We've got a customer who builds small packaging cells and leases them out. The cells run hard, get moved from site to site, and the servo axes see constant reversing. They want an inline planetary gearbox, 25:1, supplied without a motor, and they'd take 2,000 a year. It has to give 100 N m at the shaft with the motor at 3,000 rpm, for 15,000 hours without regreasing, and survive 200 N m in an emergency stop. Belts and pinions pull on it too: allow 1,000 N sideways at the middle of the shaft end and 800 N along it. Backlash 15 arcminutes at most, efficiency at least 90%. IP54, mounted any way up.

The machine side is fixed: an 80 mm H7 locating hole, four M6 bolts on a 100 mm circle, and a 20 mm shaft with a 6 mm key and an M6 hole in its end, the tip 40 mm from the mounting face. The motor is their usual 750 W servo: 80 mm flange, 70 mm spigot, four M5 on a 90 mm circle, plain 19 mm shaft 40 mm long, 2.4 N m steady and 7.2 N m peak. Their fitters must be able to swap motors on site with hex keys, without opening the gears. Keep the gearbox under 180 mm long including the shaft, inside a 100 mm square, and under 3.2 kg, because some of these ride on a moving axis.

This is the economy end of the market, so I want it to leave the factory at 180 euros or less in parts and labour. We have gear cutting, grinding, CNC turning and milling in house, and the usual outside suppliers for plastics, castings, forgings, sheet metal, cold-formed parts, heat treatment, plating and catalogue parts.

## Design

**What 100 N m means inside**

At 25:1 and an expected 94% efficiency, 100 N m at the shaft needs 100 / (25 × 0.94) = 4.3 N m at the input, and a 200 N m stop needs 8.5 N m. The servo's steady 2.4 N m gives 56 N m out and its 7.2 N m peak gives 169 N m. The 100 N m rating is therefore the fatigue case and 200 N m the strength case.

**Splitting 25:1**

One stage would need a ring 24 times the size of its sun. In a ring of 67.2 mm pitch diameter, that sun is 2.8 mm across, so I use two stages.

I make them equal, 5:1 each: sun 24, planets 36, ring 96 teeth, module 0.7. One broached run of ring teeth serves both stages, and all the wheels share one tooth form. A gentler 4:1 second stage would relieve its sun, but the first would then need 96 / 5.25 = 18.3 sun teeth. Straight teeth suit the price, and they put no thrust on the floating parts.

Three planets divide the 120 teeth of sun and ring evenly. The first carrier has 0.2 mm of play in its guide and carries the second sun with it, so the meshes can centre themselves and share load.

The second sun is the hardest-worked gear. Each mesh carries 20 N m / (3 × 8.4 mm) = 794 N over 16.2 mm of tooth, about 925 MPa on the flank before load factors. Suns and planets are hobbed in 16MnCr5, case-hardened and superfinished. Grinding the flanks would correct quench distortion, but I leave it out for cost.

**Planets that don't eat the efficiency**

Each second-stage pin carries 100 N m / (3 × 21 mm) = 1,590 N at 320 rpm. Plain bushes with a friction of 0.1 would lose 0.1 × 1,590 N × 6 mm × 33.5 rad/s = 32 W each, or 96 W of the 1,257 W delivered: 7.6% in one stage. Needle bearings it is. A K 12 × 17 × 13 cage rated 9.6 kN lasts (9.6 / 1.59)^(10/3) = 400 million turns, about 21,000 hours.

The hardened, ground pins are the inner races and the planets' bores the outer ones. Both carriers are cages with a cheek on each side, so the pins are held at both ends. Bronze thrust washers pressed onto the planets shut the needles in.

**Side load in a short nose**

Two deep groove bearings in the space available, with centres 13.75 mm apart, would put 1,000 × 41.25 / 13.75 = 3,000 N on the front one. Rated 10 kN, it would last (10 / 3)^3 = 37 million turns, about 5,100 hours. Spreading them further would cure that, but it makes the unit longer and heavier.

Two 7005 B angular contact bearings, back to back, have load lines that meet the axis 44 mm apart. The front one then sees 1,000 × 56.4 / 44 = about 1.3 kN. Against 14.9 kN that is over 100,000 hours at 120 rpm, preload included. A bore circlip between the outer rings takes thrust both ways. A ground spacer of 1.76 mm sets the preload, and a selected shim behind the shaft circlip holds it.

Shaft and second carrier are one 42CrMo4 forging, because a joint there would have to carry 200 N m. Forging also avoids turning 60 mm bar down to 20 to 30 mm over 66 mm of length. At 200 N m the 16.5 mm left across the keyway sees roughly 227 MPa in torsion. Fatigue there and at the sharp step behind it, under reversals and side load, is still to be calculated.

**Holding the ring without long bolts**

The ring has 80 mm outside and 68.95 mm at the tooth roots, a wall of 5.5 mm. Lengthwise M5 bolts would need about 9.5 mm, so an 88 mm ring, which adds 0.52 kg of steel and takes the unit to 3.4 kg.

Instead each cover has a spigot inside the ring, held by four radial M6 screws with flush heads. The front spigot takes the whole reaction, so it is pressed in by 0.03 mm. With the screws' clamp force, friction there should hold about 170 N m. Four 3 × 20 spring pins on a 75 mm circle back it up: 4 × 3.16 kN × 37.5 mm = 470 N m. The rear spigot slides in.

The ring is tempered 42CrMo4 tube, turned, broached, induction hardened at the teeth, then ground in its seats and nickel plated outside. The seats' smallest bore is 69.3 mm, so the broach passes straight through.

**Covers, flange and weight**

The front cover holds about 110 cm³ of metal: 0.30 kg in aluminium, 0.86 kg in steel. Steel would break the mass limit, so covers and adapter are anodised 6061-T6. A round flange around the 100 mm bolt circle would not fit a 100 mm square, so it is 90 mm square with corners turned to 120. Covers are turned from bar and the adapter is milled from square bar; 2,000 a year needs no casting tools.

**Swapping the motor**

A key would rattle under reversals, and the motor's shaft is plain. The input hub ends in a slit sleeve squeezed by a collar with one M5 screw. At 8.3 N m, which takes class 10.9 or better (not yet in the parts list), the screw pulls about 9 kN, which grips at least 2 × 0.1 × 9,000 N × 9.5 mm = 17 N m against the 8.5 needed. A bead and a circlip keep the slack collar in line with the access holes in any mounting position. There is a hole in each side of the adapter, closed by a moulded cap.

**Keeping grease in and splash out**

An O-ring on each spigot lies between the screw holes and the grease. A lip seal runs on the hub, and the output bearings have their own rubber seals. The input bearing is open, so gear grease reaches the lip. The fill is 25 g of synthetic grease. There are no cables or hoses.

**Building it**

Planets, needles and washers are made up first, then held in their windows while the pins are pressed in from the rear. The bore circlip, the inner bearing and then the output stage go into the front cover from behind; spacer, front bearing, shim and circlip follow from the front. Then come the O-ring, spring pins, ring, four screws, grease, first stage, and the rear cover with the input hub and its four screws. Collar, adapter, caps and key finish it. To change a motor, the fitter pulls a cap, loosens the clamp screw and undoes four bolts.

**Check against the brief**

- Ratio 25:1, machine and motor interfaces: met. 5 × 5 = 25, and all fixed sizes are drawn as given.
- 100 N m for 15,000 hours: to be tested. The needles calculate to 21,000 hours at equal load, 15,000 if one pin takes a tenth more, but the second sun has little margin against pitting and its flanks keep their quench distortion. Its rating with load factors must come first; if that falls short, the flanks must be ground. Grease life also needs the test, and a sum of how hot the 80 W of losses make the housing.
- 200 N m stop: to be tested. The key's sides see 20 kN / (22 × 2.3 mm) = 395 MPa, close to yield for C45, so the key must be of a tempered alloy steel. The motor controller must keep stops below 200 N m.
- 1,000 N sideways, 800 N along: bearing life is met. With 2,200 N of preload and the 800 N both on the front bearing, 0.35 × 1.3 + 0.57 × 3.0 = 2.2 kN still gives 43,000 hours. The shaft's tilt at the loosest fits, where the preload vanishes, is to be tested.
- Backlash: to be tested. Tooth play gives 0.07 / 42 rad = 5.7 arcminutes in the second stage, needle play 1.6, and the first stage adds 1.5: about 9, or 11 with hobbing errors.
- Efficiency: to be tested, 94% expected.
- IP54: to be tested. The output relies on its bearing seals alone; if they leak, it needs a lip seal.
- Motor swaps with hex keys: met. One 4 mm key turns the clamp screw and the M5 bolts.
- Any mounting position: to be tested with the shaft upright, where grease may settle away from one stage.
- Size: met, 162 mm long (limit 180) and 90 mm square (limit 100).
- Mass: met, 2.9 kg from drawn volumes and catalogue masses (limit 3.2).
- 180 euros: not costed, which must be done before release. Shared tooth data, straight teeth, unground flanks and one bearing size at all three ball bearing seats serve it.

Bearing preload stays open: it is about 400 N at mean fits, but could reach 2,200 N at the tightest and vanish at the loosest or when hot. Each spacer must be ground to its own measured fits, and the hot case calculated. I accept two trade-offs. The ring screws are specials, so spares come from us. The adapter's corners stand 83 mm behind the flange, in line with the mounting bolts, so those need a short key.

design.py (build123d, millimetres) builds the pieces and their assembly, and ends with product, the parts list, where each made piece names the folder of its shop programs. Its other words: bodies: what moves as one, the first standing still; joins: how the copies of a body hold; joints: a tree, each at 0 in the pose drawn; couples: gears, screws, belts and cables; order: each copy with the way it comes from, and how far; show: about six seconds of the product at work; stands: false if it is held, hung or bolted down; mounted: what a wall, door or bench holds; part_of: the larger machine; carries: the load of its use; yearly: how many are made in a year; spec: the ratings, loads, sizes and flows of such a product. Part 1 of 2:

FILE: design.py
"""Inline planetary reducer, frame 80: two spur stages, 25:1, rated 100 N m, with the face for an 80 mm servo motor.

Every piece is drawn about its own z axis, which in the main pieces points from the output shaft to the motor.
Names that end in _AT are stations: millimetres from the tip of the output shaft.
"""
import math

from build123d import *


# Edges and fits
EDGE = 0.2  # broken edges at the seams
BREAK = 0.3  # small chamfers
LEAD = 0.5  # lead-in of bores and spigots
TRIM = 0.8  # chamfers of pilot, flange, shoulder and adapter
SLIP = 0.03  # play of a register, off the spigot
PRESS, SPLINE_PRESS = 0.03, 0.04  # interference of the front spigot, the thrust washers and the first sun's shank, and of the spline
SEAT_PRESS, BORE_PRESS = 0.01, 0.02  # k5 under a bearing's inner ring, N7 in the aluminium round its outer ring
MOTOR_PLAY = 0.02  # G7: the motor's shaft and spigot come at their full sizes
END_PLAY = 0.2  # of the planets and the collar
CARRIER_PLAY = 0.4  # end float of the first carrier, between the suns' thrust buttons
RELIEF_W, RELIEF_DEEP = 1.5, 0.2  # run-out groove beside a ground seat

# Housing
BODY_D = 80  # neck, ring gear and rear cover
PILOT_D, PILOT_L = 80, 3  # h7
FLANGE_SQUARE, FLANGE_D, FLANGE_T = 90, 120, 10
MOUNT_CIRCLE, MOUNT_HOLE = 100, 6.5  # four M6 bolts
NECK_L, RING_L, REAR_L = 4, 63, 16
ADAPTER_SQUARE, ADAPTER_D, ADAPTER_L = 80, 104, 29
FLANGE_AT = 40
RING_AT = FLANGE_AT + FLANGE_T + NECK_L
REAR_AT = RING_AT + RING_L
ADAPTER_AT = REAR_AT + REAR_L
AXIS_HEIGHT = FLANGE_SQUARE / 2

# Both covers stand in the ring gear on a spigot. Its O-ring lies between the screws' holes and the grease
SPIGOT_D, SPIGOT_LAND, SPIGOT_L = 70, 10.2, 14
FRONT_SPIGOT_D, REAR_SPIGOT_D = SPIGOT_D + PRESS, SPIGOT_D - SLIP  # the front one takes the reaction torque
SPIGOT_NOSE_D, SEAL_LAND_D = 69.1, 69.3  # stepped down, so that the O-ring passes the screws' holes unsqueezed
RING_LAND, RING_LEAD, RING_SEAT_L = SPIGOT_LAND + 0.2, 0.8, SPIGOT_L + 0.3  # a cone eases the O-ring in
RECESS_D, FRONT_FLOOR, REAR_FLOOR = 63, 11.5, 11  # the carriers nest in the spigots' ends
O_RING_BORE, O_RING_CORD = 66, 1.5
O_GROOVE_D, O_GROOVE_W, O_GROOVE_FROM = 67, 2, 11  # 23% squeeze, 77% fill

# Seat and screws hold the ring gear by friction up to 170 N m, and four spring pins (ISO 8752) up to 470 N m.
# The pins enter it before its seat grips the front spigot, and so line up the screws' holes
RING_PIN_D, RING_PIN_L, RING_PIN_WALL, RING_PIN_CHAMFER, RING_PIN_SLOT = 3, 20, 0.6, 0.6, 0.36
RING_PINS, RING_PIN_ANGLE, RING_PIN_CIRCLE = 4, 45, (SPIGOT_D + BODY_D) / 2
RING_PIN_IN_COVER, RING_PIN_HOLE_DEEP = 8, 13

# Ring screws: two rows of four, flush with the body, tightened to 6 N m (5.5 kN, a third of what the aluminium thread bears)
SCREW_ROW = 6.75  # from each end of the ring gear
SCREW_COUNT = 4
SCREW_HEAD_D, SCREW_SOCKET = 11, 7
SCREW_TOP = 39.6  # from the axis
SCREW_HEAD_H, SCREW_CONE, SCREW_SOCKET_DEEP, SCREW_FLOOR = 2.5, 118, 2.2, 140
SCREW_D, SCREW_PITCH, SCREW_L = 6, 1, 12  # M6
SCREW_NECK = SCREW_D - 0.65 * SCREW_PITCH  # the blank that the thread is rolled on
SCREW_SEAT_D = 11.2
SCREW_HOLE = 6.4
SCREW_RELIEF, SCREW_TAP_DEEP, SCREW_DRILL_DEEP = 0.7, 9, 10.5  # in the spigots
CONE_SLOPE = 1 / math.tan(math.radians(SCREW_CONE / 2))
SOCKET_FLOOR_D = SCREW_SOCKET - EDGE
SOCKET_POINT = SCREW_SOCKET_DEEP + SOCKET_FLOOR_D / 2 / math.tan(math.radians(SCREW_FLOOR / 2))
SCREW_THREAD_FROM = SCREW_HEAD_H + (SCREW_HEAD_D - SCREW_NECK) / 2 * CONE_SLOPE + SCREW_PITCH

# The output runs in two sealed 7005 B, back to back and preloaded: their 40 degree load lines meet the axis 44 apart, the rear one under the planets.
# The input runs in an open 6005, through which the gears' grease reaches the lip seal.
# Ball bearings 25 x 47 x 12 with their circlips (DIN 471, DIN 472) and shim (DIN 988)
BEARING_BORE, BEARING_D, BEARING_W, BEARING_CORNER = 25, 47, 12, 0.6
BEARING_INNER_D, BEARING_OUTER_BORE, BEARING_LOW_SHOULDER = 32, 40, 42
BALL_D, OUTPUT_BALLS, INPUT_BALLS, BEARING_SEAL_T = 6.35, 14, 10, 1
PRELOAD = 0.01  # by which the inner rings are drawn together: 400 N
FIT_SPREAD = 0.02  # by which the press fits of the pair move its inner rings apart
SHAFT_CLIP_T, SHAFT_CLIP_SLOT, SHAFT_CLIP_HOLE, SHAFT_CLIP_WIDE = 1.2, 1.3, 2, 4
SHAFT_CLIP_GROOVE, SHAFT_CLIP_LUG, SHAFT_CLIP_B, SHAFT_CLIP_GAP = 23.9, 4.4, 3, 4.2
BORE_CLIP_T, BORE_CLIP_GROOVE, BORE_CLIP_SLOT = 1.75, 49.5, 1.85
BORE_CLIP_LUG, BORE_CLIP_B, BORE_CLIP_HOLE, BORE_CLIP_GAP = 6.4, 4.4, 2.5, 7.3
SHIM_D, SHIM_T = 35, 0.5
JOURNAL_D, SEAT_D = BEARING_BORE + SEAT_PRESS, BEARING_D - BORE_PRESS
ABUTMENT_D = 29.5  # bears on the inner rings only
FRONT_BEARING_AT = 39.5
INNER_BEARING_AT = FRONT_BEARING_AT + BEARING_W + BORE_CLIP_T
ABUTMENT_AT = INNER_BEARING_AT + BEARING_W
BALL_CIRCLE = (BEARING_BORE + BEARING_D) / 2
SPACER_BORE, SPACER_T = BEARING_BORE + 0.1, BORE_CLIP_T + FIT_SPREAD - PRELOAD
SHAFT_CLIP_AT = FRONT_BEARING_AT - SHIM_T - SHAFT_CLIP_T  # it bears on its groove's front flank
FRONT_CLIP_SLOT_AT = INNER_BEARING_AT - (BORE_CLIP_T + BORE_CLIP_SLOT) / 2

# Output shaft, with a key DIN 6885 A
SHAFT_D, SHAFT_L, TIP_CHAMFER = 20, 36, 1.5  # h7
KEY_W, KEY_H, KEY_L, KEY_FROM, KEYWAY_DEEP = 6, 6, 28, 4, 3.5
KEYWAY_W = KEY_W - 0.02  # P9
END_THREAD, END_PITCH, END_TAP_DEEP, END_DRILL_DEEP, END_CENTRE_D = 6, 1, 18, 21, 8  # M6 in a 60 degree centre

# Gears: each stage gives 1 + 96 / 24 = 5. At rated torque the flanks see 700 MPa on the first sun, 925 on the second and 520 in the ring gear
MODULE, PRESSURE_ANGLE = 0.7, 20
SUN_TEETH, PLANET_TEETH, PLANETS = 24, 36, 3
RING_TEETH = SUN_TEETH + 2 * PLANET_TEETH
THINNING, RING_THINNING = 0.015, 0.025  # off every tooth: with the needles' play, 9 minutes of arc at the shaft (11 as hobbed) of the 15 allowed
STAGE_RATIO = 1 + RING_TEETH / SUN_TEETH
ORBIT = MODULE * (SUN_TEETH + PLANET_TEETH) / 2
SUN_D, PLANET_D, RING_BORE = MODULE * (SUN_TEETH + 2), MODULE * (PLANET_TEETH + 2), MODULE * (RING_TEETH - 2)

# Planet pins go in from the rear: the head and the stub are pressed into the cheeks, and the race between them passes the head's hole freely
PIN_D, NEEDLE_PLAY = 12, 0.01  # within the play of G6 on h5, and taken off the pin
PIN_STUB_D, STUB_PRESS = 9, 0.035  # h6 in H7, always tight: this fit keeps the pin in. The race's shoulder stops on the front cheek
PIN_HEAD_D, HEAD_PRESS = 12.5, 0.01  # light, so that the thin rear cheek needs no support
PIN_SUNK = 0.1  # its ends lie below the cheeks
PIN_RACE_D = PIN_D - NEEDLE_PLAY

# Bronze thrust washers are pressed onto the planets and shut the needles in
WASHER_BORE = 12.4
CUP_D, CUP_L, CUP_FLOOR, BOSS_D, BOSS_L = 20, 1.7, 0.4, 18, 1.5  # first stage: a cup over a boss at each end, their floors the cage's nominal width apart
WASHER_D, WASHER_T, WASHER_SUNK = 19, 1.8, 1.5  # second stage: a ring in a recess at each end

# Cage carriers: a front cheek, three windows and a rear cheek
CARRIER_D, WINDOW_W, WINDOW_R, WINDOW_FLOOR = 60, 33, 4.2, 6
OUTPUT_CARRIER_AT, CARRIER_GAP = 66, 0.5
SECOND_CHEEK, SECOND_WINDOW, SECOND_BACK = 4, 17, 2.5
SECOND_RACE_D, SECOND_CAGE_W, SECOND_NEEDLES = 17, 12.6, 10  # K 12 x 17 x 13; cages are made 0.2 to 0.55 under their width
SECOND_CARRIER_L = SECOND_CHEEK + SECOND_WINDOW + SECOND_BACK
SECOND_PLANET_W = SECOND_WINDOW - 2 * (WASHER_T - WASHER_SUNK) - END_PLAY
FIRST_CARRIER_AT = OUTPUT_CARRIER_AT + SECOND_CARRIER_L + CARRIER_GAP
FIRST_CHEEK, FIRST_WINDOW, FIRST_BACK = 3, 10, 2
FIRST_RACE_D, FIRST_CAGE_W, FIRST_NEEDLES = 15, 8.6, 14  # K 12 x 15 x 9
FIRST_CARRIER_L = FIRST_CHEEK + FIRST_WINDOW + FIRST_BACK
FIRST_PLANET_W = FIRST_WINDOW - 2 * CUP_FLOOR - END_PLAY
GUIDE_BORE, GUIDE_PLAY = 25, 0.2  # the first carrier floats by this much in the output carrier
GUIDE_L = CARRIER_GAP + SECOND_BACK - END_PLAY
FIRST_BORE = 25  # lets the first sun in

# Suns
BUTTON_D, BUTTON_H = 8, 0.2  # on the front of each: they take the first carrier's end thrust
SPLINE_D, SPLINE_BORE = 17, 15.6  # the second sun's teeth, stubbed, are its spline
SPLINE_L = GUIDE_L + FIRST_CHEEK
SECOND_SUN_AT = OUTPUT_CARRIER_AT + SECOND_CHEEK
SECOND_SUN_W = FIRST_CARRIER_AT - GUIDE_L - SECOND_SUN_AT
FIRST_SUN_AT = FIRST_CARRIER_AT + FIRST_CHEEK + CARRIER_PLAY
FIRST_SUN_W, SUN_COLLAR_D, SHANK_D, SHANK_L = 10, 14.5, 12, 15
KNURL_D, KNURL_L = 12.08, 4  # a straight knurl behind the collar, which needs no clocking

# Input hub, its bearing and its lip seal (DIN 3760 A)
HUB_AT = REAR_AT - REAR_FLOOR
HUB_NOSE, LIP_BORE = 3, 42  # ahead of the bearing: the hub's nose and the rear cover's lip
INPUT_BEARING_AT = HUB_AT + HUB_NOSE
REAR_CLIP_SLOT_AT = INPUT_BEARING_AT + BEARING_W + BORE_CLIP_T - BORE_CLIP_SLOT
SEAL_BORE, SEAL_W = 30, 7
TRACK_END, TRACK_NOSE = 21, 27.3  # the seal's track on the hub, and the small end of its lead-in
SLEEVE_D, HUB_FILLET, HUB_L = 22, 0.5, 43.5
WAIST_D, WAIST_FROM, WAIST_R = 21, 24, 1  # the sleeve's four fingers bend here, clear of the collar
BEAD_D, BEAD_W = 24, 1  # between this bead and a circlip (DIN 471) the slack collar stays in line with the access holes
COLLAR_CLIP_GROOVE, COLLAR_CLIP_LUG, COLLAR_CLIP_B, COLLAR_CLIP_GAP = 21, 4.2, 2.8, 3.6
MOTOR_SHAFT_D, MOTOR_BORE_FLOOR = 19, 15.5  # for a motor shaft 19 x 40
SLIT_W, SLIT_L = 1, 18.5
MOTOR_BORE = MOTOR_SHAFT_D + MOTOR_PLAY

# Clamp collar, with a screw ISO 4762
COLLAR_D, COLLAR_W, COLLAR_SLIT = 44, 12, 2
COLLAR_FLAT = 19  # balances the slit and the screw's pocket
CLAMP_OFFSET, CLAMP_SEAT = 14.5, 7.5
M5_D, M5_PITCH, M5_CLEAR, M5_POCKET = 5, 0.8, 5.5, 9.5
CAP_SCREW_L, CAP_SCREW_HEAD, CAP_SCREW_SOCKET = 20, 8.5, 4

# Motor adapter: face for an 80 mm servo motor, spigot 70 and four M5 on 90
MOTOR_PILOT_D, MOTOR_PILOT_DEEP, MOTOR_CIRCLE = 70, 10, 90
MOTOR_RECESS_D = MOTOR_PILOT_D + MOTOR_PLAY
M5_TAP_DEEP, M5_DRILL_DEEP = 12, 15
REGISTER_D, REGISTER_L, REGISTER_DEEP = 52, 2.5, 3
CLAMP_ROOM_D = 48
ADAPTER_CIRCLE, ADAPTER_GRIP = 60, 10  # the four screws into the rear cover

# Caps over the clamp screw's access holes, one in each side
CAP_COUNT = 4
CAP_D, CAP_H, CAP_RIM = 14, 2.5, 0.5
CAP_FROM, CAP_OFFSET = 7.5, 13.5
ACCESS_D = 10
CAP_SHANK_L, CAP_NOSE, CAP_WALL, CAP_DRAFT = 6, 1, 1.4, 1
CAP_BARB_D, CAP_BARB_W, CAP_BARBS_FROM = 10.7, 1.5, (1.5, 3.5)
COLLAR_AT = ADAPTER_AT + CAP_FROM
SLEEVE_FROM = COLLAR_AT - COLLAR_W / 2 - HUB_AT
COLLAR_CLIP_FROM = SLEEVE_FROM + COLLAR_W + END_PLAY

FROM_FACE = (Align.CENTER, Align.CENTER, Align.MIN)
INTO_FACE = (Align.CENTER, Align.CENTER, Align.MAX)


def chamfered(corners):
    """Corners (diameter, z) of a turned outline; a third number cuts that corner off by so much."""
    points = []
    for k, (d, z, *size) in enumerate(corners):
        for d1, z1, *_ in (corners[k - 1], corners[(k + 1) % len(corners)]) if size else ():
            share = size[0] / math.hypot((d1 - d) / 2, z1 - z)
            points.append((d + (d1 - d) * share, z + (z1 - z) * share))
        if not size:
            points.append((d, z))
    return points


def half_section(*corners):
    """The sketch that is revolved into a turned piece."""
    with BuildSketch(Plane.XZ) as sketch:
        with BuildLine():
            Polyline([(d / 2, z) for d, z in chamfered(corners)], close=True)
        make_face()
    return sketch.sketch


def band(d0, d1, z, width):
    """The half section of a groove."""
    return half_section((d0, z), (d1, z), (d1, z + width), (d0, z + width))


def sleeve(bore, d, width, size):
    """The half section of a plain ring with its edges chamfered."""
    return half_section((bore, 0, size), (d, 0, size), (d, width, size), (bore, width, size))


def flat_ring(bore, d, thickness):
    with BuildPart() as ring:
        with BuildSketch():
            Circle(d / 2)
            Circle(bore / 2, mode=Mode.SUBTRACT)
        extrude(amount=thickness)
    return ring.part


def around(count, radius, z, offset=0):
    """Places evenly spaced round the axis, whose z looks outward."""
    return [Rot(0, 0, 360 * k / count) * Pos(radius, -offset, z) * Rot(0, 90, 0) for k in range(count)]


def gap_side(teeth, inner=False):
    """One side of a tooth gap that lies on +x: the involute from its mouth inward, then the middle of its round root."""
    pitch, angle, way = MODULE * teeth / 2, math.radians(PRESSURE_ANGLE), 1 if inner else -1
    thinning, points = RING_THINNING if inner else THINNING, []
    for depth in (-1.2, -0.6, 0, 0.5, 1):
        radius = pitch + way * depth * MODULE
        roll = math.acos(min(pitch * math.cos(angle) / radius, 1))
        half = (math.pi * MODULE / 2 + thinning) / (2 * pitch) + way * (math.tan(angle) - angle - math.tan(roll) + roll)
        points.append((radius * math.cos(half), radius * math.sin(half)))
    return points, (pitch + way * 1.25 * MODULE, 0)


def tooth_gaps(teeth, z, inner=False):
    """The sketch of all gaps of a wheel that has a tooth on +x."""
    flank, root = gap_side(teeth, inner)
    other = [(x, -y) for x, y in flank]
    with BuildSketch() as gap:
        with BuildLine():
            Spline(flank)
            ThreePointArc(flank[-1], root, other[-1])
            Spline(other)
            Line(other[0], flank[0])
        make_face()
    return Sketch([Pos(0, 0, z) * Rot(0, 0, 360 * (k + 0.5) / teeth) * gap.face() for k in range(teeth)])


def windows(cheek, height):
    """The sketch of a carrier's windows, on their floors."""
    with BuildSketch() as window:
        RectangleRounded(height, WINDOW_W, WINDOW_R)
    return [place * window.face() for place in around(PLANETS, WINDOW_FLOOR, cheek + height / 2)]


def spigot_corners(d, joint, way):
    """A cover's spigot, from its end to the face at z = joint that meets the ring gear."""
    return [(SPIGOT_NOSE_D, joint + way * SPIGOT_L, BREAK), (SPIGOT_NOSE_D, joint + way * (SPIGOT_LAND + LEAD)),
            (d, joint + way * SPIGOT_LAND), (d, joint)]


def seat_corners(end, way):
    """The ring gear's seat for a spigot, from its mouth at z = end to the shoulder where the teeth begin."""
    return [(SPIGOT_D, end, LEAD), (SPIGOT_D, end + way * RING_LAND), (SEAL_LAND_D, end + way * (RING_LAND + RING_LEAD)), (SEAL_LAND_D, end + way * RING_SEAT_L)]


def make_front_cover():
    """z = 0 is the mounting face."""
    joint = FLANGE_T + NECK_L
    floor, end = joint + FRONT_FLOOR, joint + SPIGOT_L
    with BuildPart() as cover:
        with BuildSketch():
            Rectangle(FLANGE_SQUARE, FLANGE_SQUARE)
            Circle(FLANGE_D / 2, mode=Mode.INTERSECT)
        extrude(amount=FLANGE_T)
        chamfer(cover.edges().filter_by(Plane.XY), TRIM)
        revolve(half_section((0, -PILOT_L), (PILOT_D, -PILOT_L, TRIM), (PILOT_D, 0), (BODY_D, FLANGE_T), (BODY_D, joint, EDGE),
                             *reversed(spigot_corners(FRONT_SPIGOT_D, joint, 1)), (RECESS_D, end, BREAK), (RECESS_D, floor), (0, floor)), Axis.Z)
        revolve(half_section((0, -PILOT_L), (SEAT_D + 2 * LEAD, -PILOT_L), (SEAT_D, LEAD - PILOT_L),
                             (SEAT_D, floor - LEAD), (SEAT_D + 2 * LEAD, floor), (0, floor)), Axis.Z, mode=Mode.SUBTRACT)
        revolve(band(0, BORE_CLIP_GROOVE, FRONT_CLIP_SLOT_AT - FLANGE_AT, BORE_CLIP_SLOT), Axis.Z, mode=Mode.SUBTRACT)
        revolve(band(O_GROOVE_D, SPIGOT_D, joint + O_GROOVE_FROM, O_GROOVE_W), Axis.Z, mode=Mode.SUBTRACT)
        with Locations((0, 0, FLANGE_T)), PolarLocations(MOUNT_CIRCLE / 2, 4, 45):
            Hole(MOUNT_HOLE / 2)
        with Locations(around(SCREW_COUNT, SPIGOT_D / 2, joint + SCREW_ROW)):
            CounterBoreHole(SCREW_D / 2, SCREW_HOLE / 2, SCREW_RELIEF, SCREW_TAP_DEEP)
            Cylinder((SCREW_D - SCREW_PITCH) / 2, SCREW_DRILL_DEEP, align=INTO_FACE, mode=Mode.SUBTRACT)
        with Locations((0, 0, joint)), PolarLocations(RING_PIN_CIRCLE / 2, RING_PINS, RING_PIN_ANGLE):
            CounterSinkHole(RING_PIN_D / 2, RING_PIN_D / 2 + BREAK, RING_PIN_IN_COVER, 90)
    return cover.part


def make_ring_gear():
    """z = 0 is the front end, which has the pins' holes."""
    rise = SCREW_SEAT_D / 2 * CONE_SLOPE
    point = SCREW_TOP - SCREW_HEAD_H - SCREW_HEAD_D / 2 * CONE_SLOPE  # where the seat's cone would end
    with BuildPart() as ring:
        revolve(half_section((BODY_D, 0, EDGE), (BODY_D, RING_L, EDGE), *seat_corners(RING_L, -1), (RING_BORE, RING_L - RING_SEAT_L, LEAD),
                             (RING_BORE, RING_SEAT_L, LEAD), *reversed(seat_corners(0, 1))), Axis.Z)
        with Locations(around(SCREW_COUNT, point, SCREW_ROW) + around(SCREW_COUNT, point, RING_L - SCREW_ROW)):
            Cylinder(SCREW_HOLE / 2, BODY_D - SPIGOT_D, align=FROM_FACE, mode=Mode.SUBTRACT)
            Cone(0, SCREW_SEAT_D / 2, rise, align=FROM_FACE, mode=Mode.SUBTRACT)
            with Locations((0, 0, rise)):
                Cylinder(SCREW_SEAT_D / 2, BODY_D - SPIGOT_D, align=FROM_FACE, mode=Mode.SUBTRACT)
        with Locations(Rot(180, 0, 0)), PolarLocations(RING_PIN_CIRCLE / 2, RING_PINS, RING_PIN_ANGLE):
            CounterSinkHole(RING_PIN_D / 2, RING_PIN_D / 2 + BREAK, RING_PIN_HOLE_DEEP, 90)
        extrude(tooth_gaps(RING_TEETH, 0, inner=True), RING_L, dir=(0, 0, 1), mode=Mode.SUBTRACT)
    return ring.part


def make_rear_cover():
    """z = 0 is the face that meets the ring gear."""
    lip, register = HUB_NOSE - REAR_FLOOR, REAR_L - REGISTER_DEEP
    with BuildPart() as cover:
        revolve(half_section((LIP_BORE, -REAR_FLOOR, LEAD), (RECESS_D, -REAR_FLOOR), (RECESS_D, -SPIGOT_L, BREAK), *spigot_corners(REAR_SPIGOT_D, 0, -1),
                             (BODY_D, 0, EDGE), (BODY_D, REAR_L, EDGE), (REGISTER_D, REAR_L, LEAD), (REGISTER_D, register), (SEAT_D, register, LEAD),
                             (SEAT_D, lip), (LIP_BORE, lip)), Axis.Z)
        revolve(band(0, BORE_CLIP_GROOVE, REAR_CLIP_SLOT_AT - REAR_AT, BORE_CLIP_SLOT), Axis.Z, mode=Mode.SUBTRACT)
        revolve(band(O_GROOVE_D, SPIGOT_D, -O_GROOVE_FROM - O_GROOVE_W, O_GROOVE_W), Axis.Z, mode=Mode.SUBTRACT)
        with Locations(around(SCREW_COUNT, SPIGOT_D / 2, -SCREW_ROW)):
            CounterBoreHole(SCREW_D / 2, SCREW_HOLE / 2, SCREW_RELIEF, SCREW_TAP_DEEP)
            Cylinder((SCREW_D - SCREW_PITCH) / 2, SCREW_DRILL_DEEP, align=INTO_FACE, mode=Mode.SUBTRACT)
        with Locations((0, 0, REAR_L)), PolarLocations(ADAPTER_CIRCLE / 2, 4):
            Hole(M5_D / 2, M5_TAP_DEEP)
            Hole((M5_D - M5_PITCH) / 2, M5_DRILL_DEEP)
    return cover.part


def make_motor_adapter():
    """z = 0 is the face that meets the rear cover."""
    floor = ADAPTER_L - MOTOR_PILOT_DEEP
    with BuildPart() as adapter:
        with BuildSketch():
            Rectangle(ADAPTER_SQUARE, ADAPTER_SQUARE)
            Circle(ADAPTER_D / 2, mode=Mode.INTERSECT)
        extrude(amount=ADAPTER_L)
        chamfer(adapter.edges().group_by(Axis.Z)[0], BREAK)
        chamfer(adapter.edges().group_by(Axis.Z)[-1], TRIM)
        revolve(half_section((0, -REGISTER_L), (REGISTER_D - SLIP, -REGISTER_L, LEAD), (REGISTER_D - SLIP, 0), (0, 0)), Axis.Z)
        revolve(half_section((0, -REGISTER_L), (CLAMP_ROOM_D + 2 * LEAD, -REGISTER_L), (CLAMP_ROOM_D, LEAD - REGISTER_L), (CLAMP_ROOM_D, floor, BREAK),
                             (MOTOR_RECESS_D, floor), (MOTOR_RECESS_D, ADAPTER_L - LEAD), (MOTOR_RECESS_D + 2 * LEAD, ADAPTER_L), (0, ADAPTER_L)),
                Axis.Z, mode=Mode.SUBTRACT)
        with Locations((0, 0, floor)), PolarLocations(ADAPTER_CIRCLE / 2, 4):
            CounterBoreHole(M5_CLEAR / 2, M5_POCKET / 2, floor - ADAPTER_GRIP, floor)
        with Locations((0, 0, ADAPTER_L)), PolarLocations(MOTOR_CIRCLE / 2, 4, 45):
            Hole(M5_D / 2, M5_TAP_DEEP)
            Hole((M5_D - M5_PITCH) / 2, M5_DRILL_DEEP)
        with Locations(around(CAP_COUNT, ADAPTER_SQUARE / 2, CAP_FROM, CAP_OFFSET)):
            Cylinder(ACCESS_D / 2, ADAPTER_SQUARE / 2 - CAP_OFFSET, align=INTO_FACE, mode=Mode.SUBTRACT)
    return adapter.part


def screw_corners(thread_d):
    """The ring screw's outline from the rim of its head to its tip."""
    neck = SCREW_PITCH - SCREW_THREAD_FROM
    thread = [(SCREW_NECK, -SCREW_THREAD_FROM), (thread_d, -SCREW_THREAD_FROM)] if thread_d > SCREW_NECK else []
    return [(SCREW_HEAD_D, 0, EDGE), (SCREW_HEAD_D, -SCREW_HEAD_H), (SCREW_NECK, neck), *thread,
            (thread_d, -SCREW_L, (thread_d - SCREW_D + 1.2 * SCREW_PITCH) / 2), (0, -SCREW_L)]


def make_ring_screw():
    """z = 0 is the top of the head. Its cone seats in the ring gear and draws that against the spigot."""
    with BuildPart() as screw:
        revolve(half_section((0, 0), *screw_corners(SCREW_D)), Axis.Z)
        with BuildSketch():
            RegularPolygon(SCREW_SOCKET / 2, 6, major_radius=False)
        extrude(amount=-SCREW_SOCKET_DEEP, mode=Mode.SUBTRACT)
        revolve(half_section((0, -SCREW_SOCKET_DEEP), (SOCKET_FLOOR_D, -SCREW_SOCKET_DEEP), (0, -SOCKET_POINT)), Axis.Z, mode=Mode.SUBTRACT)
    return screw.part


def make_cap():
    """z = 0 is the underside of the head. Two soft barbs grip its hole."""
    lean = 2 * math.tan(math.radians(CAP_DRAFT))
    hollow, roof, crown = ACCESS_D - 2 * CAP_WALL, CAP_H - CAP_WALL - BREAK, CAP_H - CAP_RIM
    barbs = [corner for z in CAP_BARBS_FROM
             for corner in ((ACCESS_D - lean * z, -z), (CAP_BARB_D, -z), (CAP_BARB_D, -z - BREAK), (ACCESS_D - lean * (z + CAP_BARB_W), -z - CAP_BARB_W))]
    with BuildPart() as cap:
        with BuildSketch(Plane.XZ):
            with BuildLine():
                Polyline((0, CAP_H), (0, 0), (CAP_D / 2, 0), (CAP_D / 2, CAP_RIM))
                RadiusArc((0, CAP_H), (CAP_D / 2, CAP_RIM), (CAP_D**2 / 4 + crown**2) / (2 * crown))
            make_face()
        revolve(axis=Axis.Z)
        revolve(half_section((0, 0), (ACCESS_D, 0), *barbs, (ACCESS_D - CAP_NOSE, -CAP_SHANK_L), (0, -CAP_SHANK_L)), Axis.Z)
        revolve(half_section((0, roof), (hollow - lean * (CAP_SHANK_L + roof), roof, LEAD), (hollow, -CAP_SHANK_L), (0, -CAP_SHANK_L)), Axis.Z, mode=Mode.SUBTRACT)
    return cap.part


def make_output_shaft():
    """z = 0 is the tip. Shaft and second carrier are one piece."""
    floor, end = OUTPUT_CARRIER_AT + SECOND_CHEEK, OUTPUT_CARRIER_AT + SECOND_CARRIER_L
    with BuildPart() as shaft:
        revolve(half_section((0, 0), (SHAFT_D, 0, TIP_CHAMFER), (SHAFT_D, SHAFT_L), (JOURNAL_D, SHAFT_L, TRIM), (JOURNAL_D, ABUTMENT_AT),
                             (ABUTMENT_D, ABUTMENT_AT), (ABUTMENT_D, OUTPUT_CARRIER_AT), (CARRIER_D, OUTPUT_CARRIER_AT, LEAD), (CARRIER_D, end, LEAD),
                             (GUIDE_BORE, end, BREAK), (GUIDE_BORE, floor), (0, floor)), Axis.Z)
        revolve(band(SHAFT_CLIP_GROOVE, ABUTMENT_D, SHAFT_CLIP_AT, SHAFT_CLIP_SLOT), Axis.Z, mode=Mode.SUBTRACT)
        revolve(band(BEARING_BORE - 2 * RELIEF_DEEP, ABUTMENT_D, ABUTMENT_AT - RELIEF_W, RELIEF_W), Axis.Z, mode=Mode.SUBTRACT)
        revolve(half_section((0, 0), (END_CENTRE_D, 0), (END_THREAD, (END_CENTRE_D - END_THREAD) / 2 / math.tan(math.radians(30))), (END_THREAD, END_TAP_DEEP),
                             (END_THREAD - END_PITCH, END_TAP_DEEP), (END_THREAD - END_PITCH, END_DRILL_DEEP), (0, END_DRILL_DEEP)), Axis.Z, mode=Mode.SUBTRACT)
        with BuildSketch(around(1, SHAFT_D / 2 - KEYWAY_DEEP, KEY_FROM + KEY_L / 2)[0]):
            SlotOverall(KEY_L, KEYWAY_W)
        extrude(amount=KEY_H, mode=Mode.SUBTRACT)
        for window in windows(floor, SECOND_WINDOW):
            extrude(window, CARRIER_D / 2, mode=Mode.SUBTRACT)
        with Locations((0, 0, end)), PolarLocations(ORBIT, PLANETS):
            CounterSinkHole(PIN_HEAD_D / 2, PIN_HEAD_D / 2 + BREAK, SECOND_BACK, 90)
        with Locations((0, 0, floor)), PolarLocations(ORBIT, PLANETS):
            CounterSinkHole(PIN_STUB_D / 2, PIN_STUB_D / 2 + BREAK, SECOND_CHEEK, 90)
    return shaft.part


def make_first_carrier():
    """z = 0 is the front of the cheek."""
    with BuildPart() as carrier:
        revolve(half_section((SPLINE_BORE, -GUIDE_L, BREAK), (GUIDE_BORE - GUIDE_PLAY, -GUIDE_L, LEAD), (GUIDE_BORE - GUIDE_PLAY, 0), (CARRIER_D, 0, LEAD),
                             (CARRIER_D, FIRST_CARRIER_L, LEAD), (FIRST_BORE, FIRST_CARRIER_L, BREAK), (FIRST_BORE, FIRST_CHEEK), (SPLINE_BORE, FIRST_CHEEK)), Axis.Z)
        with BuildSketch(Plane.XY.offset(-GUIDE_L)):
            Circle(SPLINE_D / 2)
            add(tooth_gaps(SUN_TEETH, 0), mode=Mode.SUBTRACT)
        extrude(amount=SPLINE_L, mode=Mode.SUBTRACT)
        for window in windows(FIRST_CHEEK, FIRST_WINDOW):
            extrude(window, CARRIER_D / 2, mode=Mode.SUBTRACT)
        with Locations((0, 0, FIRST_CARRIER_L)), PolarLocations(ORBIT, PLANETS):
            CounterSinkHole(PIN_HEAD_D / 2, PIN_HEAD_D / 2 + BREAK, FIRST_BACK, 90)
        with Locations((0, 0, FIRST_CHEEK)), PolarLocations(ORBIT, PLANETS):
            CounterSinkHole(PIN_STUB_D / 2, PIN_STUB_D / 2 + BREAK, FIRST_CHEEK, 90)
    return carrier.part


def planet(width, *half):
    """Both ends are alike: half is the outline of one, from the bore to the tips. The ground bore is the needles' outer race."""
    with BuildPart() as gear:
        revolve(half_section(*half, *[(d, width - z, *size) for d, z, *size in reversed(half)]), Axis.Z)
        extrude(tooth_gaps(PLANET_TEETH, 0), width, dir=(0, 0, 1), mode=Mode.SUBTRACT)
    return gear.part


def make_first_planet():
    return planet(FIRST_PLANET_W, (FIRST_RACE_D, 0, BREAK), (BOSS_D, 0, BREAK), (BOSS_D, BOSS_L), (PLANET_D, BOSS_L, BREAK))


def make_second_planet():
    return planet(SECOND_PLANET_W, (SECOND_RACE_D, WASHER_SUNK, BREAK), (WASHER_D, WASHER_SUNK), (WASHER_D, 0, BREAK), (PLANET_D, 0, BREAK))


def pin_corners(cheek, window, back):
    """A planet pin's outline from its stub to its head; z = 0 is the front of its carrier."""
    stub, head, end = PIN_STUB_D + STUB_PRESS, PIN_HEAD_D + HEAD_PRESS, cheek + window + back - PIN_SUNK
    return [(stub, PIN_SUNK, BREAK), (stub, cheek, EDGE), (PIN_RACE_D, cheek, BREAK), (PIN_RACE_D, cheek + window), (head, cheek + window + BREAK), (head, end, EDGE)]


def planet_pin(*carrier):
    corners = pin_corners(*carrier)
    with BuildPart() as pin:
        revolve(half_section((0, corners[0][1]), *corners, (0, corners[-1][1])), Axis.Z)
    return pin.part


def make_first_pin():
    return planet_pin(FIRST_CHEEK, FIRST_WINDOW, FIRST_BACK)


def make_second_pin():
    return planet_pin(SECOND_CHEEK, SECOND_WINDOW, SECOND_BACK)


def make_first_thrust_washer():
    """z = 0 is the face that runs on the carrier's cheek."""
    with BuildPart() as cup:
        revolve(half_section((WASHER_BORE, 0), (CUP_D, 0, EDGE), (CUP_D, CUP_L, EDGE), (BOSS_D - PRESS, CUP_L, EDGE), (BOSS_D - PRESS, CUP_FLOOR), (WASHER_BORE, CUP_FLOOR)), Axis.Z)
    return cup.part


def make_second_thrust_washer():
    with BuildPart() as ring:
        revolve(sleeve(WASHER_BORE, WASHER_D + PRESS, WASHER_T, BREAK), Axis.Z)
    return ring.part


def sun_nose():
    """A sun's outline from the axis over its thrust button to the tips."""
    return [(0, 0), (BUTTON_D, 0), (BUTTON_D + 2 * BUTTON_H, BUTTON_H), (SUN_D, BUTTON_H, LEAD)]


def make_second_sun():
    """z = 0 is the thrust button, which rests on the floor of the output carrier. The ends of the full teeth stop on the first carrier."""
    end = SECOND_SUN_W + SPLINE_L
    with BuildPart() as sun:
        revolve(half_section(*sun_nose(), (SUN_D, SECOND_SUN_W), (SPLINE_D + SPLINE_PRESS, SECOND_SUN_W), (SPLINE_D + SPLINE_PRESS, end, LEAD), (0, end)), Axis.Z)
        revolve(band(SPLINE_D - 2 * RELIEF_DEEP, SUN_D, SECOND_SUN_W, RELIEF_W), Axis.Z, mode=Mode.SUBTRACT)
        extrude(tooth_gaps(SUN_TEETH, 0), end, dir=(0, 0, 1), mode=Mode.SUBTRACT)
    return sun.part


def make_first_sun():
    """z = 0 is the thrust button. The ground end of the shank centres it and plugs the hub's bore against the grease; the knurl bites last."""
    teeth_end, shoulder = BUTTON_H + FIRST_SUN_W, HUB_AT - FIRST_SUN_AT
    knurl_end = shoulder + RELIEF_W + KNURL_L
    with BuildPart() as sun:
        revolve(half_section(*sun_nose(), (SUN_D, teeth_end, BREAK), (SUN_COLLAR_D, teeth_end), (SUN_COLLAR_D, shoulder), (KNURL_D, shoulder), (KNURL_D, knurl_end),
                             (SHANK_D + PRESS, knurl_end), (SHANK_D + PRESS, shoulder + SHANK_L, LEAD), (0, shoulder + SHANK_L)), Axis.Z)
        for z in (shoulder, knurl_end):
            revolve(band(SHANK_D - 2 * RELIEF_DEEP, SUN_D, z, RELIEF_W), Axis.Z, mode=Mode.SUBTRACT)
        extrude(tooth_gaps(SUN_TEETH, 0), teeth_end, dir=(0, 0, 1), mode=Mode.SUBTRACT)
    return sun.part


def make_input_hub():
    """z = 0 is the nose. The collar squeezes the slit sleeve onto the motor's shaft."""
    shoulder, bead, fingers = HUB_NOSE + BEARING_W, SLEEVE_FROM - BEAD_W, SLEEVE_D - SLIP
    with BuildPart() as hub:
        # The journal is ground to the bearing's bore: it swells by 0.014, to m5, when the sun is pressed in.
        revolve(half_section((SHANK_D, 0, BREAK), (BEARING_BORE, 0, LEAD), (BEARING_BORE, shoulder), (SEAL_BORE, shoulder), (SEAL_BORE, TRACK_END),
                             (TRACK_NOSE, WAIST_FROM), (WAIST_D, WAIST_FROM), (WAIST_D, bead), (BEAD_D, bead), (BEAD_D, SLEEVE_FROM), (fingers, SLEEVE_FROM),
                             (fingers, HUB_L, BREAK), (MOTOR_BORE, HUB_L, BREAK), (MOTOR_BORE, MOTOR_BORE_FLOOR), (SHANK_D, MOTOR_BORE_FLOOR)), Axis.Z)
        circles = hub.edges().filter_by(GeomType.CIRCLE)
        waist_front, waist_rear, sleeve_root, bore_floor = (circles.filter_by_position(Axis.Z, z, z).sort_by(SortBy.RADIUS) for z in (WAIST_FROM, bead, SLEEVE_FROM, MOTOR_BORE_FLOOR))
        fillet([waist_front[0], waist_rear[0]], WAIST_R)
        fillet([sleeve_root[0], bore_floor[-1]], HUB_FILLET)
        revolve(band(SHAFT_CLIP_GROOVE, SEAL_BORE, HUB_NOSE - SHAFT_CLIP_SLOT, SHAFT_CLIP_SLOT), Axis.Z, mode=Mode.SUBTRACT)
        revolve(band(BEARING_BORE - 2 * RELIEF_DEEP, SEAL_BORE, shoulder - RELIEF_W, RELIEF_W), Axis.Z, mode=Mode.SUBTRACT)
        revolve(band(COLLAR_CLIP_GROOVE, SEAL_BORE, COLLAR_CLIP_FROM + SHAFT_CLIP_T - SHAFT_CLIP_SLOT, SHAFT_CLIP_SLOT), Axis.Z, mode=Mode.SUBTRACT)
        with Locations((0, 0, HUB_L), Pos(0, 0, HUB_L) * Rot(0, 0, 90)):
            Box(SEAL_BORE, SLIT_W, SLIT_L, align=INTO_FACE, mode=Mode.SUBTRACT)
    return hub.part


def make_clamp_collar():
    """z = 0 is the front face; the slit lies on +x, and the screw comes from +y."""
    with BuildPart() as collar:
        revolve(sleeve(SLEEVE_D, COLLAR_D, COLLAR_W, LEAD), Axis.Z)
        split(bisect_by=Plane.YZ.offset(-COLLAR_FLAT))
        with Locations(Pos(CLAMP_OFFSET, COLLAR_D / 2, COLLAR_W / 2) * Rot(-90, 0, 0)):
            CounterBoreHole(M5_CLEAR / 2, M5_POCKET / 2, COLLAR_D / 2 - CLAMP_SEAT, COLLAR_D / 2)
            Hole(M5_D / 2, COLLAR_D)
        Box(COLLAR_D, COLLAR_SLIT, COLLAR_W, align=(Align.MIN, Align.CENTER, Align.MIN), mode=Mode.SUBTRACT)
    return collar.part


def make_bearing_spacer():
    """Ground to suit its pair of bearings: thinner by the preload than the gap between their inner rings once they are pressed in."""
    with BuildPart() as spacer:
        revolve(band(SPACER_BORE, ABUTMENT_D, 0, SPACER_T), Axis.Z)
    return spacer.part


# Standard parts


def bearing_ring(bore, d):
    with BuildPart() as ring:
        revolve(half_section(*[(size, z, BEARING_CORNER if size in (BEARING_BORE, BEARING_D) else EDGE)
                               for size, z in ((bore, 0), (d, 0), (d, BEARING_W), (bore, BEARING_W))]), Axis.Z)
        with Locations((0, 0, BEARING_W / 2)):
            Torus(BALL_CIRCLE / 2, BALL_D / 2 + 0.01, mode=Mode.SUBTRACT)
    return ring.part


def make_bearing_inner_ring():
    return bearing_ring(BEARING_BORE, BEARING_INNER_D)


def make_bearing_outer_ring():
    """z = 0 is the back, which has the high shoulder."""
    with BuildPart() as ring:
        add(bearing_ring(BEARING_OUTER_BORE, BEARING_D))
        for z, width in ((0, LEAD + BEARING_SEAL_T), (BEARING_W / 2, BEARING_W / 2)):
            revolve(band(0, BEARING_LOW_SHOULDER, z, width), Axis.Z, mode=Mode.SUBTRACT)
    return ring.part


def make_input_bearing_inner_ring():
    return bearing_ring(BEARING_BORE, BEARING_INNER_D)


def make_input_bearing_outer_ring():
    return bearing_ring(BEARING_OUTER_BORE, BEARING_D)


def caged_balls(count):
    with BuildPart() as balls:
        revolve(band(BALL_CIRCLE - 2, BALL_CIRCLE + 2, BEARING_W / 2 - 0.6, 1.2), Axis.Z)  # the cage
        with Locations((0, 0, BEARING_W / 2)), PolarLocations(BALL_CIRCLE / 2, count):
            Sphere(BALL_D / 2)
    return balls.part


def make_bearing_balls():
    return caged_balls(OUTPUT_BALLS)


def make_input_bearing_balls():
    return caged_balls(INPUT_BALLS)


def make_bearing_seal():
    with BuildPart() as seal:
        revolve(band(BEARING_INNER_D, BEARING_LOW_SHOULDER, 0, BEARING_SEAL_T), Axis.Z)
    return seal.part


def needle_cage(race, width, count):
    circle, needle = (race + PIN_RACE_D) / 2, (race - PIN_D) / 2
    with BuildPart() as cage:
        revolve(band(circle - needle / 2, circle + needle / 2, -width / 2, width), Axis.Z)
        with PolarLocations(circle / 2, count):
            Cylinder(needle / 2, width - needle)
    return cage.part


def make_first_needle_cage():
    return needle_cage(FIRST_RACE_D, FIRST_CAGE_W, FIRST_NEEDLES)


def make_second_needle_cage():
    return needle_cage(SECOND_RACE_D, SECOND_CAGE_W, SECOND_NEEDLES)


def make_shim():
    """Chosen by thickness on assembly, to leave no play behind the shaft's circlip, which keeps the bearings' preload."""
    return flat_ring(BEARING_BORE + 0.06, SHIM_D, SHIM_T)


def outside_circlip(groove, lug, back, gap):
    inner, across = groove / 2, (gap + SHAFT_CLIP_WIDE) / 2
    down = math.sqrt((inner + lug - SHAFT_CLIP_HOLE) ** 2 - across**2)
    with BuildPart() as ring:
        with BuildSketch() as flat:
            with Locations((0, 0.2 * back)):
                Circle(inner + 0.8 * back)  # off centre: the ring thins towards its lugs
            with Locations((-across, -0.6 * inner), (across, -0.6 * inner)):
                Rectangle(SHAFT_CLIP_WIDE, inner + lug, align=(Align.CENTER, Align.MAX))
            Circle(inner + lug, mode=Mode.INTERSECT)
            Circle(inner, mode=Mode.SUBTRACT)
            Rectangle(gap, inner + 2 * lug, align=(Align.CENTER, Align.MAX), mode=Mode.SUBTRACT)
            fillet(flat.vertices(), 0.15 * back)
            with Locations((-across, -down), (across, -down)):
                Circle(SHAFT_CLIP_HOLE / 2, mode=Mode.SUBTRACT)
        extrude(amount=SHAFT_CLIP_T)
    return ring.part


def make_shaft_circlip():
    return outside_circlip(SHAFT_CLIP_GROOVE, SHAFT_CLIP_LUG, SHAFT_CLIP_B, SHAFT_CLIP_GAP)


def make_collar_circlip():
    return outside_circlip(COLLAR_CLIP_GROOVE, COLLAR_CLIP_LUG, COLLAR_CLIP_B, COLLAR_CLIP_GAP)


def make_bore_circlip():
    outer = BORE_CLIP_GROOVE / 2
    reach, across = outer - BORE_CLIP_LUG + BORE_CLIP_HOLE, BORE_CLIP_GAP / 2 + BORE_CLIP_HOLE
    turn = math.asin(across / reach)
    with BuildPart() as ring:
        with BuildSketch() as flat:
            Circle(outer + BORE_CLIP_B)
            with Locations((0, -0.2 * BORE_CLIP_B)):
                Circle(outer - 0.8 * BORE_CLIP_B, mode=Mode.SUBTRACT)
            with Locations(Rot(0, 0, math.degrees(turn)) * Pos(-BORE_CLIP_GAP / 4, -outer)):
                Rectangle(2 * BORE_CLIP_HOLE + BORE_CLIP_GAP / 2, 2 * BORE_CLIP_LUG)
            mirror(about=Plane.YZ)
            Circle(outer, mode=Mode.INTERSECT)
            Rectangle(BORE_CLIP_GAP, 2 * outer, align=(Align.CENTER, Align.MAX), mode=Mode.SUBTRACT)
            fillet(flat.vertices(), 0.2 * BORE_CLIP_B)
            with Locations([(side * across, -reach * math.cos(turn)) for side in (-1, 1)]):
                Circle(BORE_CLIP_HOLE / 2, mode=Mode.SUBTRACT)
        extrude(amount=BORE_CLIP_T)
    return ring.part


def make_lip_seal():
    """z = 0 is the air side."""
    r, h, w = SEAL_BORE / 2, (BEARING_D - SEAL_BORE) / 2, SEAL_W
    case = [(0.93, 0), (1, 0.1), (1, 0.9), (0.93, 1), (0.76, 1), (0.72, 0.95), (0.72, 0.28)]
    lip = [(0.3, 0.28), (0.25, 0.42), (0.3, 0.56), (0.3, 0.76), (0.36, 0.8), (0.36, 0.88), (0.3, 0.95), (0.23, 0.95), (0, 0.72), (0.205, 0.28), (0.22, 0)]
    with BuildPart() as seal:
        with BuildSketch(Plane.XZ):
            with BuildLine():
                Polyline(*[(r + a * h, b * w) for a, b in case], *[(r + a * w, b * w) for a, b in lip], close=True)
            make_face()
            with Locations((r + 0.34 * w, 0.66 * w)):
                Circle(0.07 * w)  # the garter spring
        revolve(axis=Axis.Z)
    return seal.part


def make_o_ring():
    with BuildPart() as ring:
        Torus((O_GROOVE_D + SEAL_LAND_D) / 4, O_RING_CORD / 2)  # stretched into its groove
    return ring.part


def make_key():
    with BuildPart() as key:
        with BuildSketch():
            SlotOverall(KEY_L, KEY_W)
        extrude(amount=KEY_H)
        chamfer(key.edges().filter_by(Plane.XY), EDGE)
    return key.part


def make_ring_pin():
    """Its slot lies in the line of the load."""
    with BuildPart() as pin:
        Cylinder(RING_PIN_D / 2, RING_PIN_L, align=INTO_FACE)
        chamfer(pin.edges().filter_by(GeomType.CIRCLE), RING_PIN_CHAMFER, RING_PIN_WALL / 2)
        Cylinder(RING_PIN_D / 2 - RING_PIN_WALL, RING_PIN_L, align=INTO_FACE, mode=Mode.SUBTRACT)
        Box(RING_PIN_SLOT, RING_PIN_D, RING_PIN_L, align=(Align.CENTER, Align.MAX, Align.MAX), mode=Mode.SUBTRACT)
    return pin.part


def cap_screw():
    with BuildPart() as screw:
        revolve(half_section((0, M5_D), (CAP_SCREW_HEAD, M5_D, LEAD), (CAP_SCREW_HEAD, 0), (M5_D, 0), (M5_D, -CAP_SCREW_L, LEAD), (0, -CAP_SCREW_L)), Axis.Z)
        with BuildSketch(Plane.XY.offset(M5_D)):
            RegularPolygon(CAP_SCREW_SOCKET / 2, 6, major_radius=False)
        extrude(amount=-0.55 * M5_D, mode=Mode.SUBTRACT)
    return screw.part


def make_adapter_screw():
    return cap_screw()


def make_clamp_screw():
    return cap_screw()


AXLE = Plane((0, 0, AXIS_HEIGHT), x_dir=(0, 0, 1), z_dir=(1, 0, 0)).location
PLANET_ANGLES = [360 * k / PLANETS for k in range(PLANETS)]
FIRST_MESH_AT, SECOND_MESH_AT = FIRST_CARRIER_AT + FIRST_CHEEK + FIRST_WINDOW / 2, OUTPUT_CARRIER_AT + SECOND_CHEEK + SECOND_WINDOW / 2
TURNED_OVER = Rot(180, 0, 0)


def at(station):
    return AXLE * Pos(0, 0, station)


def on_pins(station):
    return [at(station) * Rot(0, 0, angle) * Pos(ORBIT, 0) for angle in PLANET_ANGLES]


def both_ends(middle, window):
    """The places of a stage's thrust washers, with their backs to the cheeks."""
    return [place * way * Pos(0, 0, (END_PLAY - window) / 2) for place in on_pins(middle) for way in (Pos(), TURNED_OVER)]

if __name__ == "__main__":
    meshed = Rot(0, 0, 180 / PLANET_TEETH)
    back_to_back = [at(FRONT_BEARING_AT + BEARING_W) * TURNED_OVER, at(INNER_BEARING_AT)]
    groove = O_GROOVE_FROM + O_GROOVE_W / 2
    ring_screw, cap, adapter_screw, o_ring, ring_pin = make_ring_screw(), make_cap(), make_adapter_screw(), make_o_ring(), make_ring_pin()
    first_planet, first_pin, first_cage, first_washer = make_first_planet(), make_first_pin(), make_first_needle_cage(), make_first_thrust_washer()
    second_planet, second_pin, second_cage, second_washer = make_second_planet(), make_second_pin(), make_second_needle_cage(), make_second_thrust_washer()
    outer_ring, inner_ring, balls, bearing_seal = make_bearing_outer_ring(), make_bearing_inner_ring(), make_bearing_balls(), make_bearing_seal()
    shaft_circlip, bore_circlip = make_shaft_circlip(), make_bore_circlip()
    assembly = Compound(children=[
        at(FLANGE_AT) * make_front_cover(),  # Front cover-1
        at(RING_AT) * make_ring_gear(),  # Ring gear-1
        at(REAR_AT) * make_rear_cover(),  # Rear cover-1
        at(ADAPTER_AT) * make_motor_adapter(),  # Motor adapter-1
        *[AXLE * place * ring_screw for row in (RING_AT + SCREW_ROW, REAR_AT - SCREW_ROW) for place in around(SCREW_COUNT, SCREW_TOP, row)],  # Ring screw
        *[at(RING_AT - RING_PIN_IN_COVER + RING_PIN_L) * place * ring_pin for place in PolarLocations(RING_PIN_CIRCLE / 2, RING_PINS, RING_PIN_ANGLE)],  # Ring pin
        *[AXLE * place * cap for place in around(CAP_COUNT, ADAPTER_SQUARE / 2, COLLAR_AT, CAP_OFFSET)],  # Cap
        *[at(ADAPTER_AT + ADAPTER_GRIP) * place * adapter_screw for place in PolarLocations(ADAPTER_CIRCLE / 2, 4)],  # Adapter screw
        *[at(station) * o_ring for station in (RING_AT + groove, REAR_AT - groove)],  # O-ring
        at(0) * make_output_shaft(),  # Output shaft-1
        AXLE * around(1, SHAFT_D / 2 - KEYWAY_DEEP, KEY_FROM + KEY_L / 2)[0] * make_key(),  # Key-1
        *[place * outer_ring for place in back_to_back],  # Bearing outer ring
        *[place * inner_ring for place in back_to_back],  # Bearing inner ring
        *[place * balls for place in back_to_back],  # Bearing balls
        *[place * Pos(0, 0, z) * bearing_seal for place in back_to_back for z in (LEAD, BEARING_W - LEAD - BEARING_SEAL_T)],  # Bearing seal
        at(INNER_BEARING_AT - SPACER_T) * make_bearing_spacer(),  # Bearing spacer-1
        *[at(station + BEARING_W) * Rot(0, 0, -90) * bore_circlip for station in (FRONT_BEARING_AT, INPUT_BEARING_AT)],  # Bore circlip
        *[at(station) * Rot(0, 0, -90) * shaft_circlip for station in (SHAFT_CLIP_AT, INPUT_BEARING_AT - SHAFT_CLIP_T)],  # Shaft circlip
        at(FRONT_BEARING_AT - SHIM_T) * make_shim(),  # Shim-1
        *[place * meshed * second_planet for place in on_pins(SECOND_MESH_AT - SECOND_PLANET_W / 2)],  # Second planet
        *[place * second_cage for place in on_pins(SECOND_MESH_AT)],  # Second needle cage
        *[place * second_washer for place in both_ends(SECOND_MESH_AT, SECOND_WINDOW)],  # Second thrust washer
        *[place * second_pin for place in on_pins(OUTPUT_CARRIER_AT)],  # Second pin
        at(SECOND_SUN_AT) * make_second_sun(),  # Second sun-1
        at(FIRST_CARRIER_AT) * make_first_carrier(),  # First carrier-1
        *[place * meshed * first_planet for place in on_pins(FIRST_MESH_AT - FIRST_PLANET_W / 2)],  # First planet
        *[place * first_cage for place in on_pins(FIRST_MESH_AT)],  # First needle cage
        *[place * first_washer for place in both_ends(FIRST_MESH_AT, FIRST_WINDOW)],  # First thrust washer
        *[place * first_pin for place in on_pins(FIRST_CARRIER_AT)],  # First pin
        at(FIRST_SUN_AT) * make_first_sun(),  # First sun-1
        at(HUB_AT) * make_input_hub(),  # Input hub-1
        at(INPUT_BEARING_AT) * make_input_bearing_outer_ring(),  # Input bearing outer ring-1
        at(INPUT_BEARING_AT) * make_input_bearing_inner_ring(),  # Input bearing inner ring-1
        at(INPUT_BEARING_AT) * make_input_bearing_balls(),  # Input bearing balls-1
        at(ADAPTER_AT - REGISTER_DEEP) * TURNED_OVER * make_lip_seal(),  # Lip seal-1
        at(COLLAR_AT - COLLAR_W / 2) * make_clamp_collar(),  # Clamp collar-1
        at(COLLAR_AT) * Pos(CLAMP_OFFSET, CLAMP_SEAT) * Rot(-90, 0, 0) * make_clamp_screw(),  # Clamp screw-1
        at(HUB_AT + COLLAR_CLIP_FROM) * Rot(0, 0, 90) * make_collar_circlip(),  # Collar circlip-1
    ])

FRONT, REAR = [-1, 0, 0], [1, 0, 0]


def copies(name, *numbers):
    return [f"{name}-{n}" for n in numbers]


def outward(angle):
    return [0, -math.sin(math.radians(angle)), math.cos(math.radians(angle))]


def put(names, way, travel):
    return {"put": [names] if isinstance(names, str) else names, "from": way, "travel": travel}


def bearing(n):
    return [f"Bearing outer ring-{n}", f"Bearing inner ring-{n}", f"Bearing balls-{n}", *copies("Bearing seal", 2 * n - 1, 2 * n)]


def washers(stage, n):
    """The front and the rear one of a planet."""
    return copies(f"{stage} thrust washer", 2 * n - 1, 2 * n)


def hinge(name, on, point):
    return {"name": name, "type": "hinge", "on": on, "moves": name, "at": list(point), "axis": REAR}


def planet_set(stage, n):
    """Its two washers close a planet round its needles, so that the four are handled as one."""
    front, rear = washers(stage, n)
    return {"group": f"{stage} planet set {n}",
            "steps": [{"put": [f"{stage} planet-{n}"]}, put(front, FRONT, 10), put(f"{stage} needle cage-{n}", REAR, 20), put(rear, REAR, 10)]}


def planets_in(stage):
    """One arm holds a planet set in its window while the other pushes the pin through it; then the pin is pressed to its shoulder."""
    steps = []
    for n, angle in enumerate(PLANET_ANGLES, 1):
        steps += [put(f"@{stage} planet set {n}", outward(angle), 30), put(f"{stage} pin-{n}", REAR, 30)]
    return steps


def stage_couples(stage, sun, carrier):
    """The sun turns the planets on their pins; they roll in the fixed ring gear and take the carrier round."""
    spin = -RING_TEETH / PLANET_TEETH
    return [*({"follows": f"{stage.lower()} planet {n}", "drive": sun, "ratio": spin / STAGE_RATIO, "between": [f"{stage} planet-{n}", f"{stage} sun-1"], "planet": True} for n in (1, 2, 3)),
            {"follows": carrier, "drive": f"{stage.lower()} planet 1", "ratio": 1 / spin, "between": ["Ring gear-1", f"{stage} planet-1"], "planet": True}]


def made(name, material, finish, **more):
    return {name: {"folder": name.lower().replace(" ", "_"), "material": material, "finish": finish, **more}}


def bought(name, article, material, finish, grams):
    return {name: {"bought": article, "material": material, "finish": finish, "grams": grams}}


def thread(d, pitch, place, start, end, male=False):
    return {"male": male, "d": d, "pitch": pitch, "from": list((place * Pos(0, 0, -start)).position), "to": list((place * Pos(0, 0, -end)).position)}


def spigot_threads(z):
    return [thread(SCREW_D, SCREW_PITCH, place, SCREW_RELIEF, SCREW_TAP_DEEP) for place in around(SCREW_COUNT, SPIGOT_D / 2, z)]


ALUMINIUM, SHAFT_STEEL, GEAR_STEEL = "aluminium 6061-T6", "alloy steel 42CrMo4", "case-hardening steel 16MnCr5"
RATED_TORQUE, INPUT_TORQUE, RADIAL_LOAD, AXIAL_LOAD = 100, 4.3, 1000, 800  # N m and N; 94% efficiency
# The radial load at mid-shaft puts 1,290 N on the front bearing (over 100,000 h at 120 rpm). It tilts the carrier by 0.5 mrad,
# and moves the planets by 0.01 of the 0.055 that their mesh with the ring gear leaves.
ANODISED, BRIGHT = "#c4c4bc anodised aluminium", "#bdbdb7 bright steel"
OUTPUT_BEARING = "angular contact ball bearing 7005 B-2RS, 25 x 47 x 12, 40 degrees, 14.9 kN"
INPUT_BEARING = "deep groove ball bearing 6005 C3, open, 25 x 47 x 12, 10 kN"
PLANET_SETS = [(stage, n) for stage in ("First", "Second") for n in (1, 2, 3)]

# The reducer is sold without a motor: it has no drive, brake, encoder or cable.
# It is filled for life with 25 g of synthetic grease, 3 g of it in the input bearing and behind the seal's lip; that is no piece here
product = {
    "name": "Planetary reducer 80, two stages, 25:1",
    "yearly": 2000,
    "pieces": {
        **made("Front cover", ALUMINIUM, ANODISED, threads=spigot_threads(FLANGE_T + NECK_L + SCREW_ROW)),
        **made("Ring gear", SHAFT_STEEL, "nickel"),
        **made("Rear cover", ALUMINIUM, ANODISED, threads=spigot_threads(-SCREW_ROW)),
        **made("Motor adapter", ALUMINIUM, ANODISED),
        **made("Ring screw", "bolt steel 23MnB4", "nickel", threads=[thread(SCREW_D, SCREW_PITCH, Pos(), SCREW_THREAD_FROM, SCREW_L, male=True)]),
        **made("Cap", "TPE", "#c4c4be plastic"),
        **made("Output shaft", SHAFT_STEEL, BRIGHT, threads=[thread(END_THREAD, END_PITCH, Rot(180, 0, 0), 0, END_TAP_DEEP)]),
        **made("First carrier", SHAFT_STEEL, "steel"),
        **made("First sun", GEAR_STEEL, "steel"),
        **made("Second sun", GEAR_STEEL, "steel"),
        **made("First planet", GEAR_STEEL, "steel"),
        **made("Second planet", GEAR_STEEL, "steel"),
        **made("First pin", "bearing steel 100Cr6", "ground steel"),
        **made("Second pin", "bearing steel 100Cr6", "ground steel"),
        **made("First thrust washer", "phosphor bronze", "bronze"),
        **made("Second thrust washer", "phosphor bronze", "bronze"),
        **made("Input hub", SHAFT_STEEL, "blackened steel"),
        **made("Clamp collar", SHAFT_STEEL, "blackened steel"),
        **made("Bearing spacer", "steel C45", "ground steel"),
        **bought("Bearing outer ring", OUTPUT_BEARING, "bearing steel", "ground steel", 32),
        **bought("Bearing inner ring", OUTPUT_BEARING, "bearing steel", "ground steel", 23),
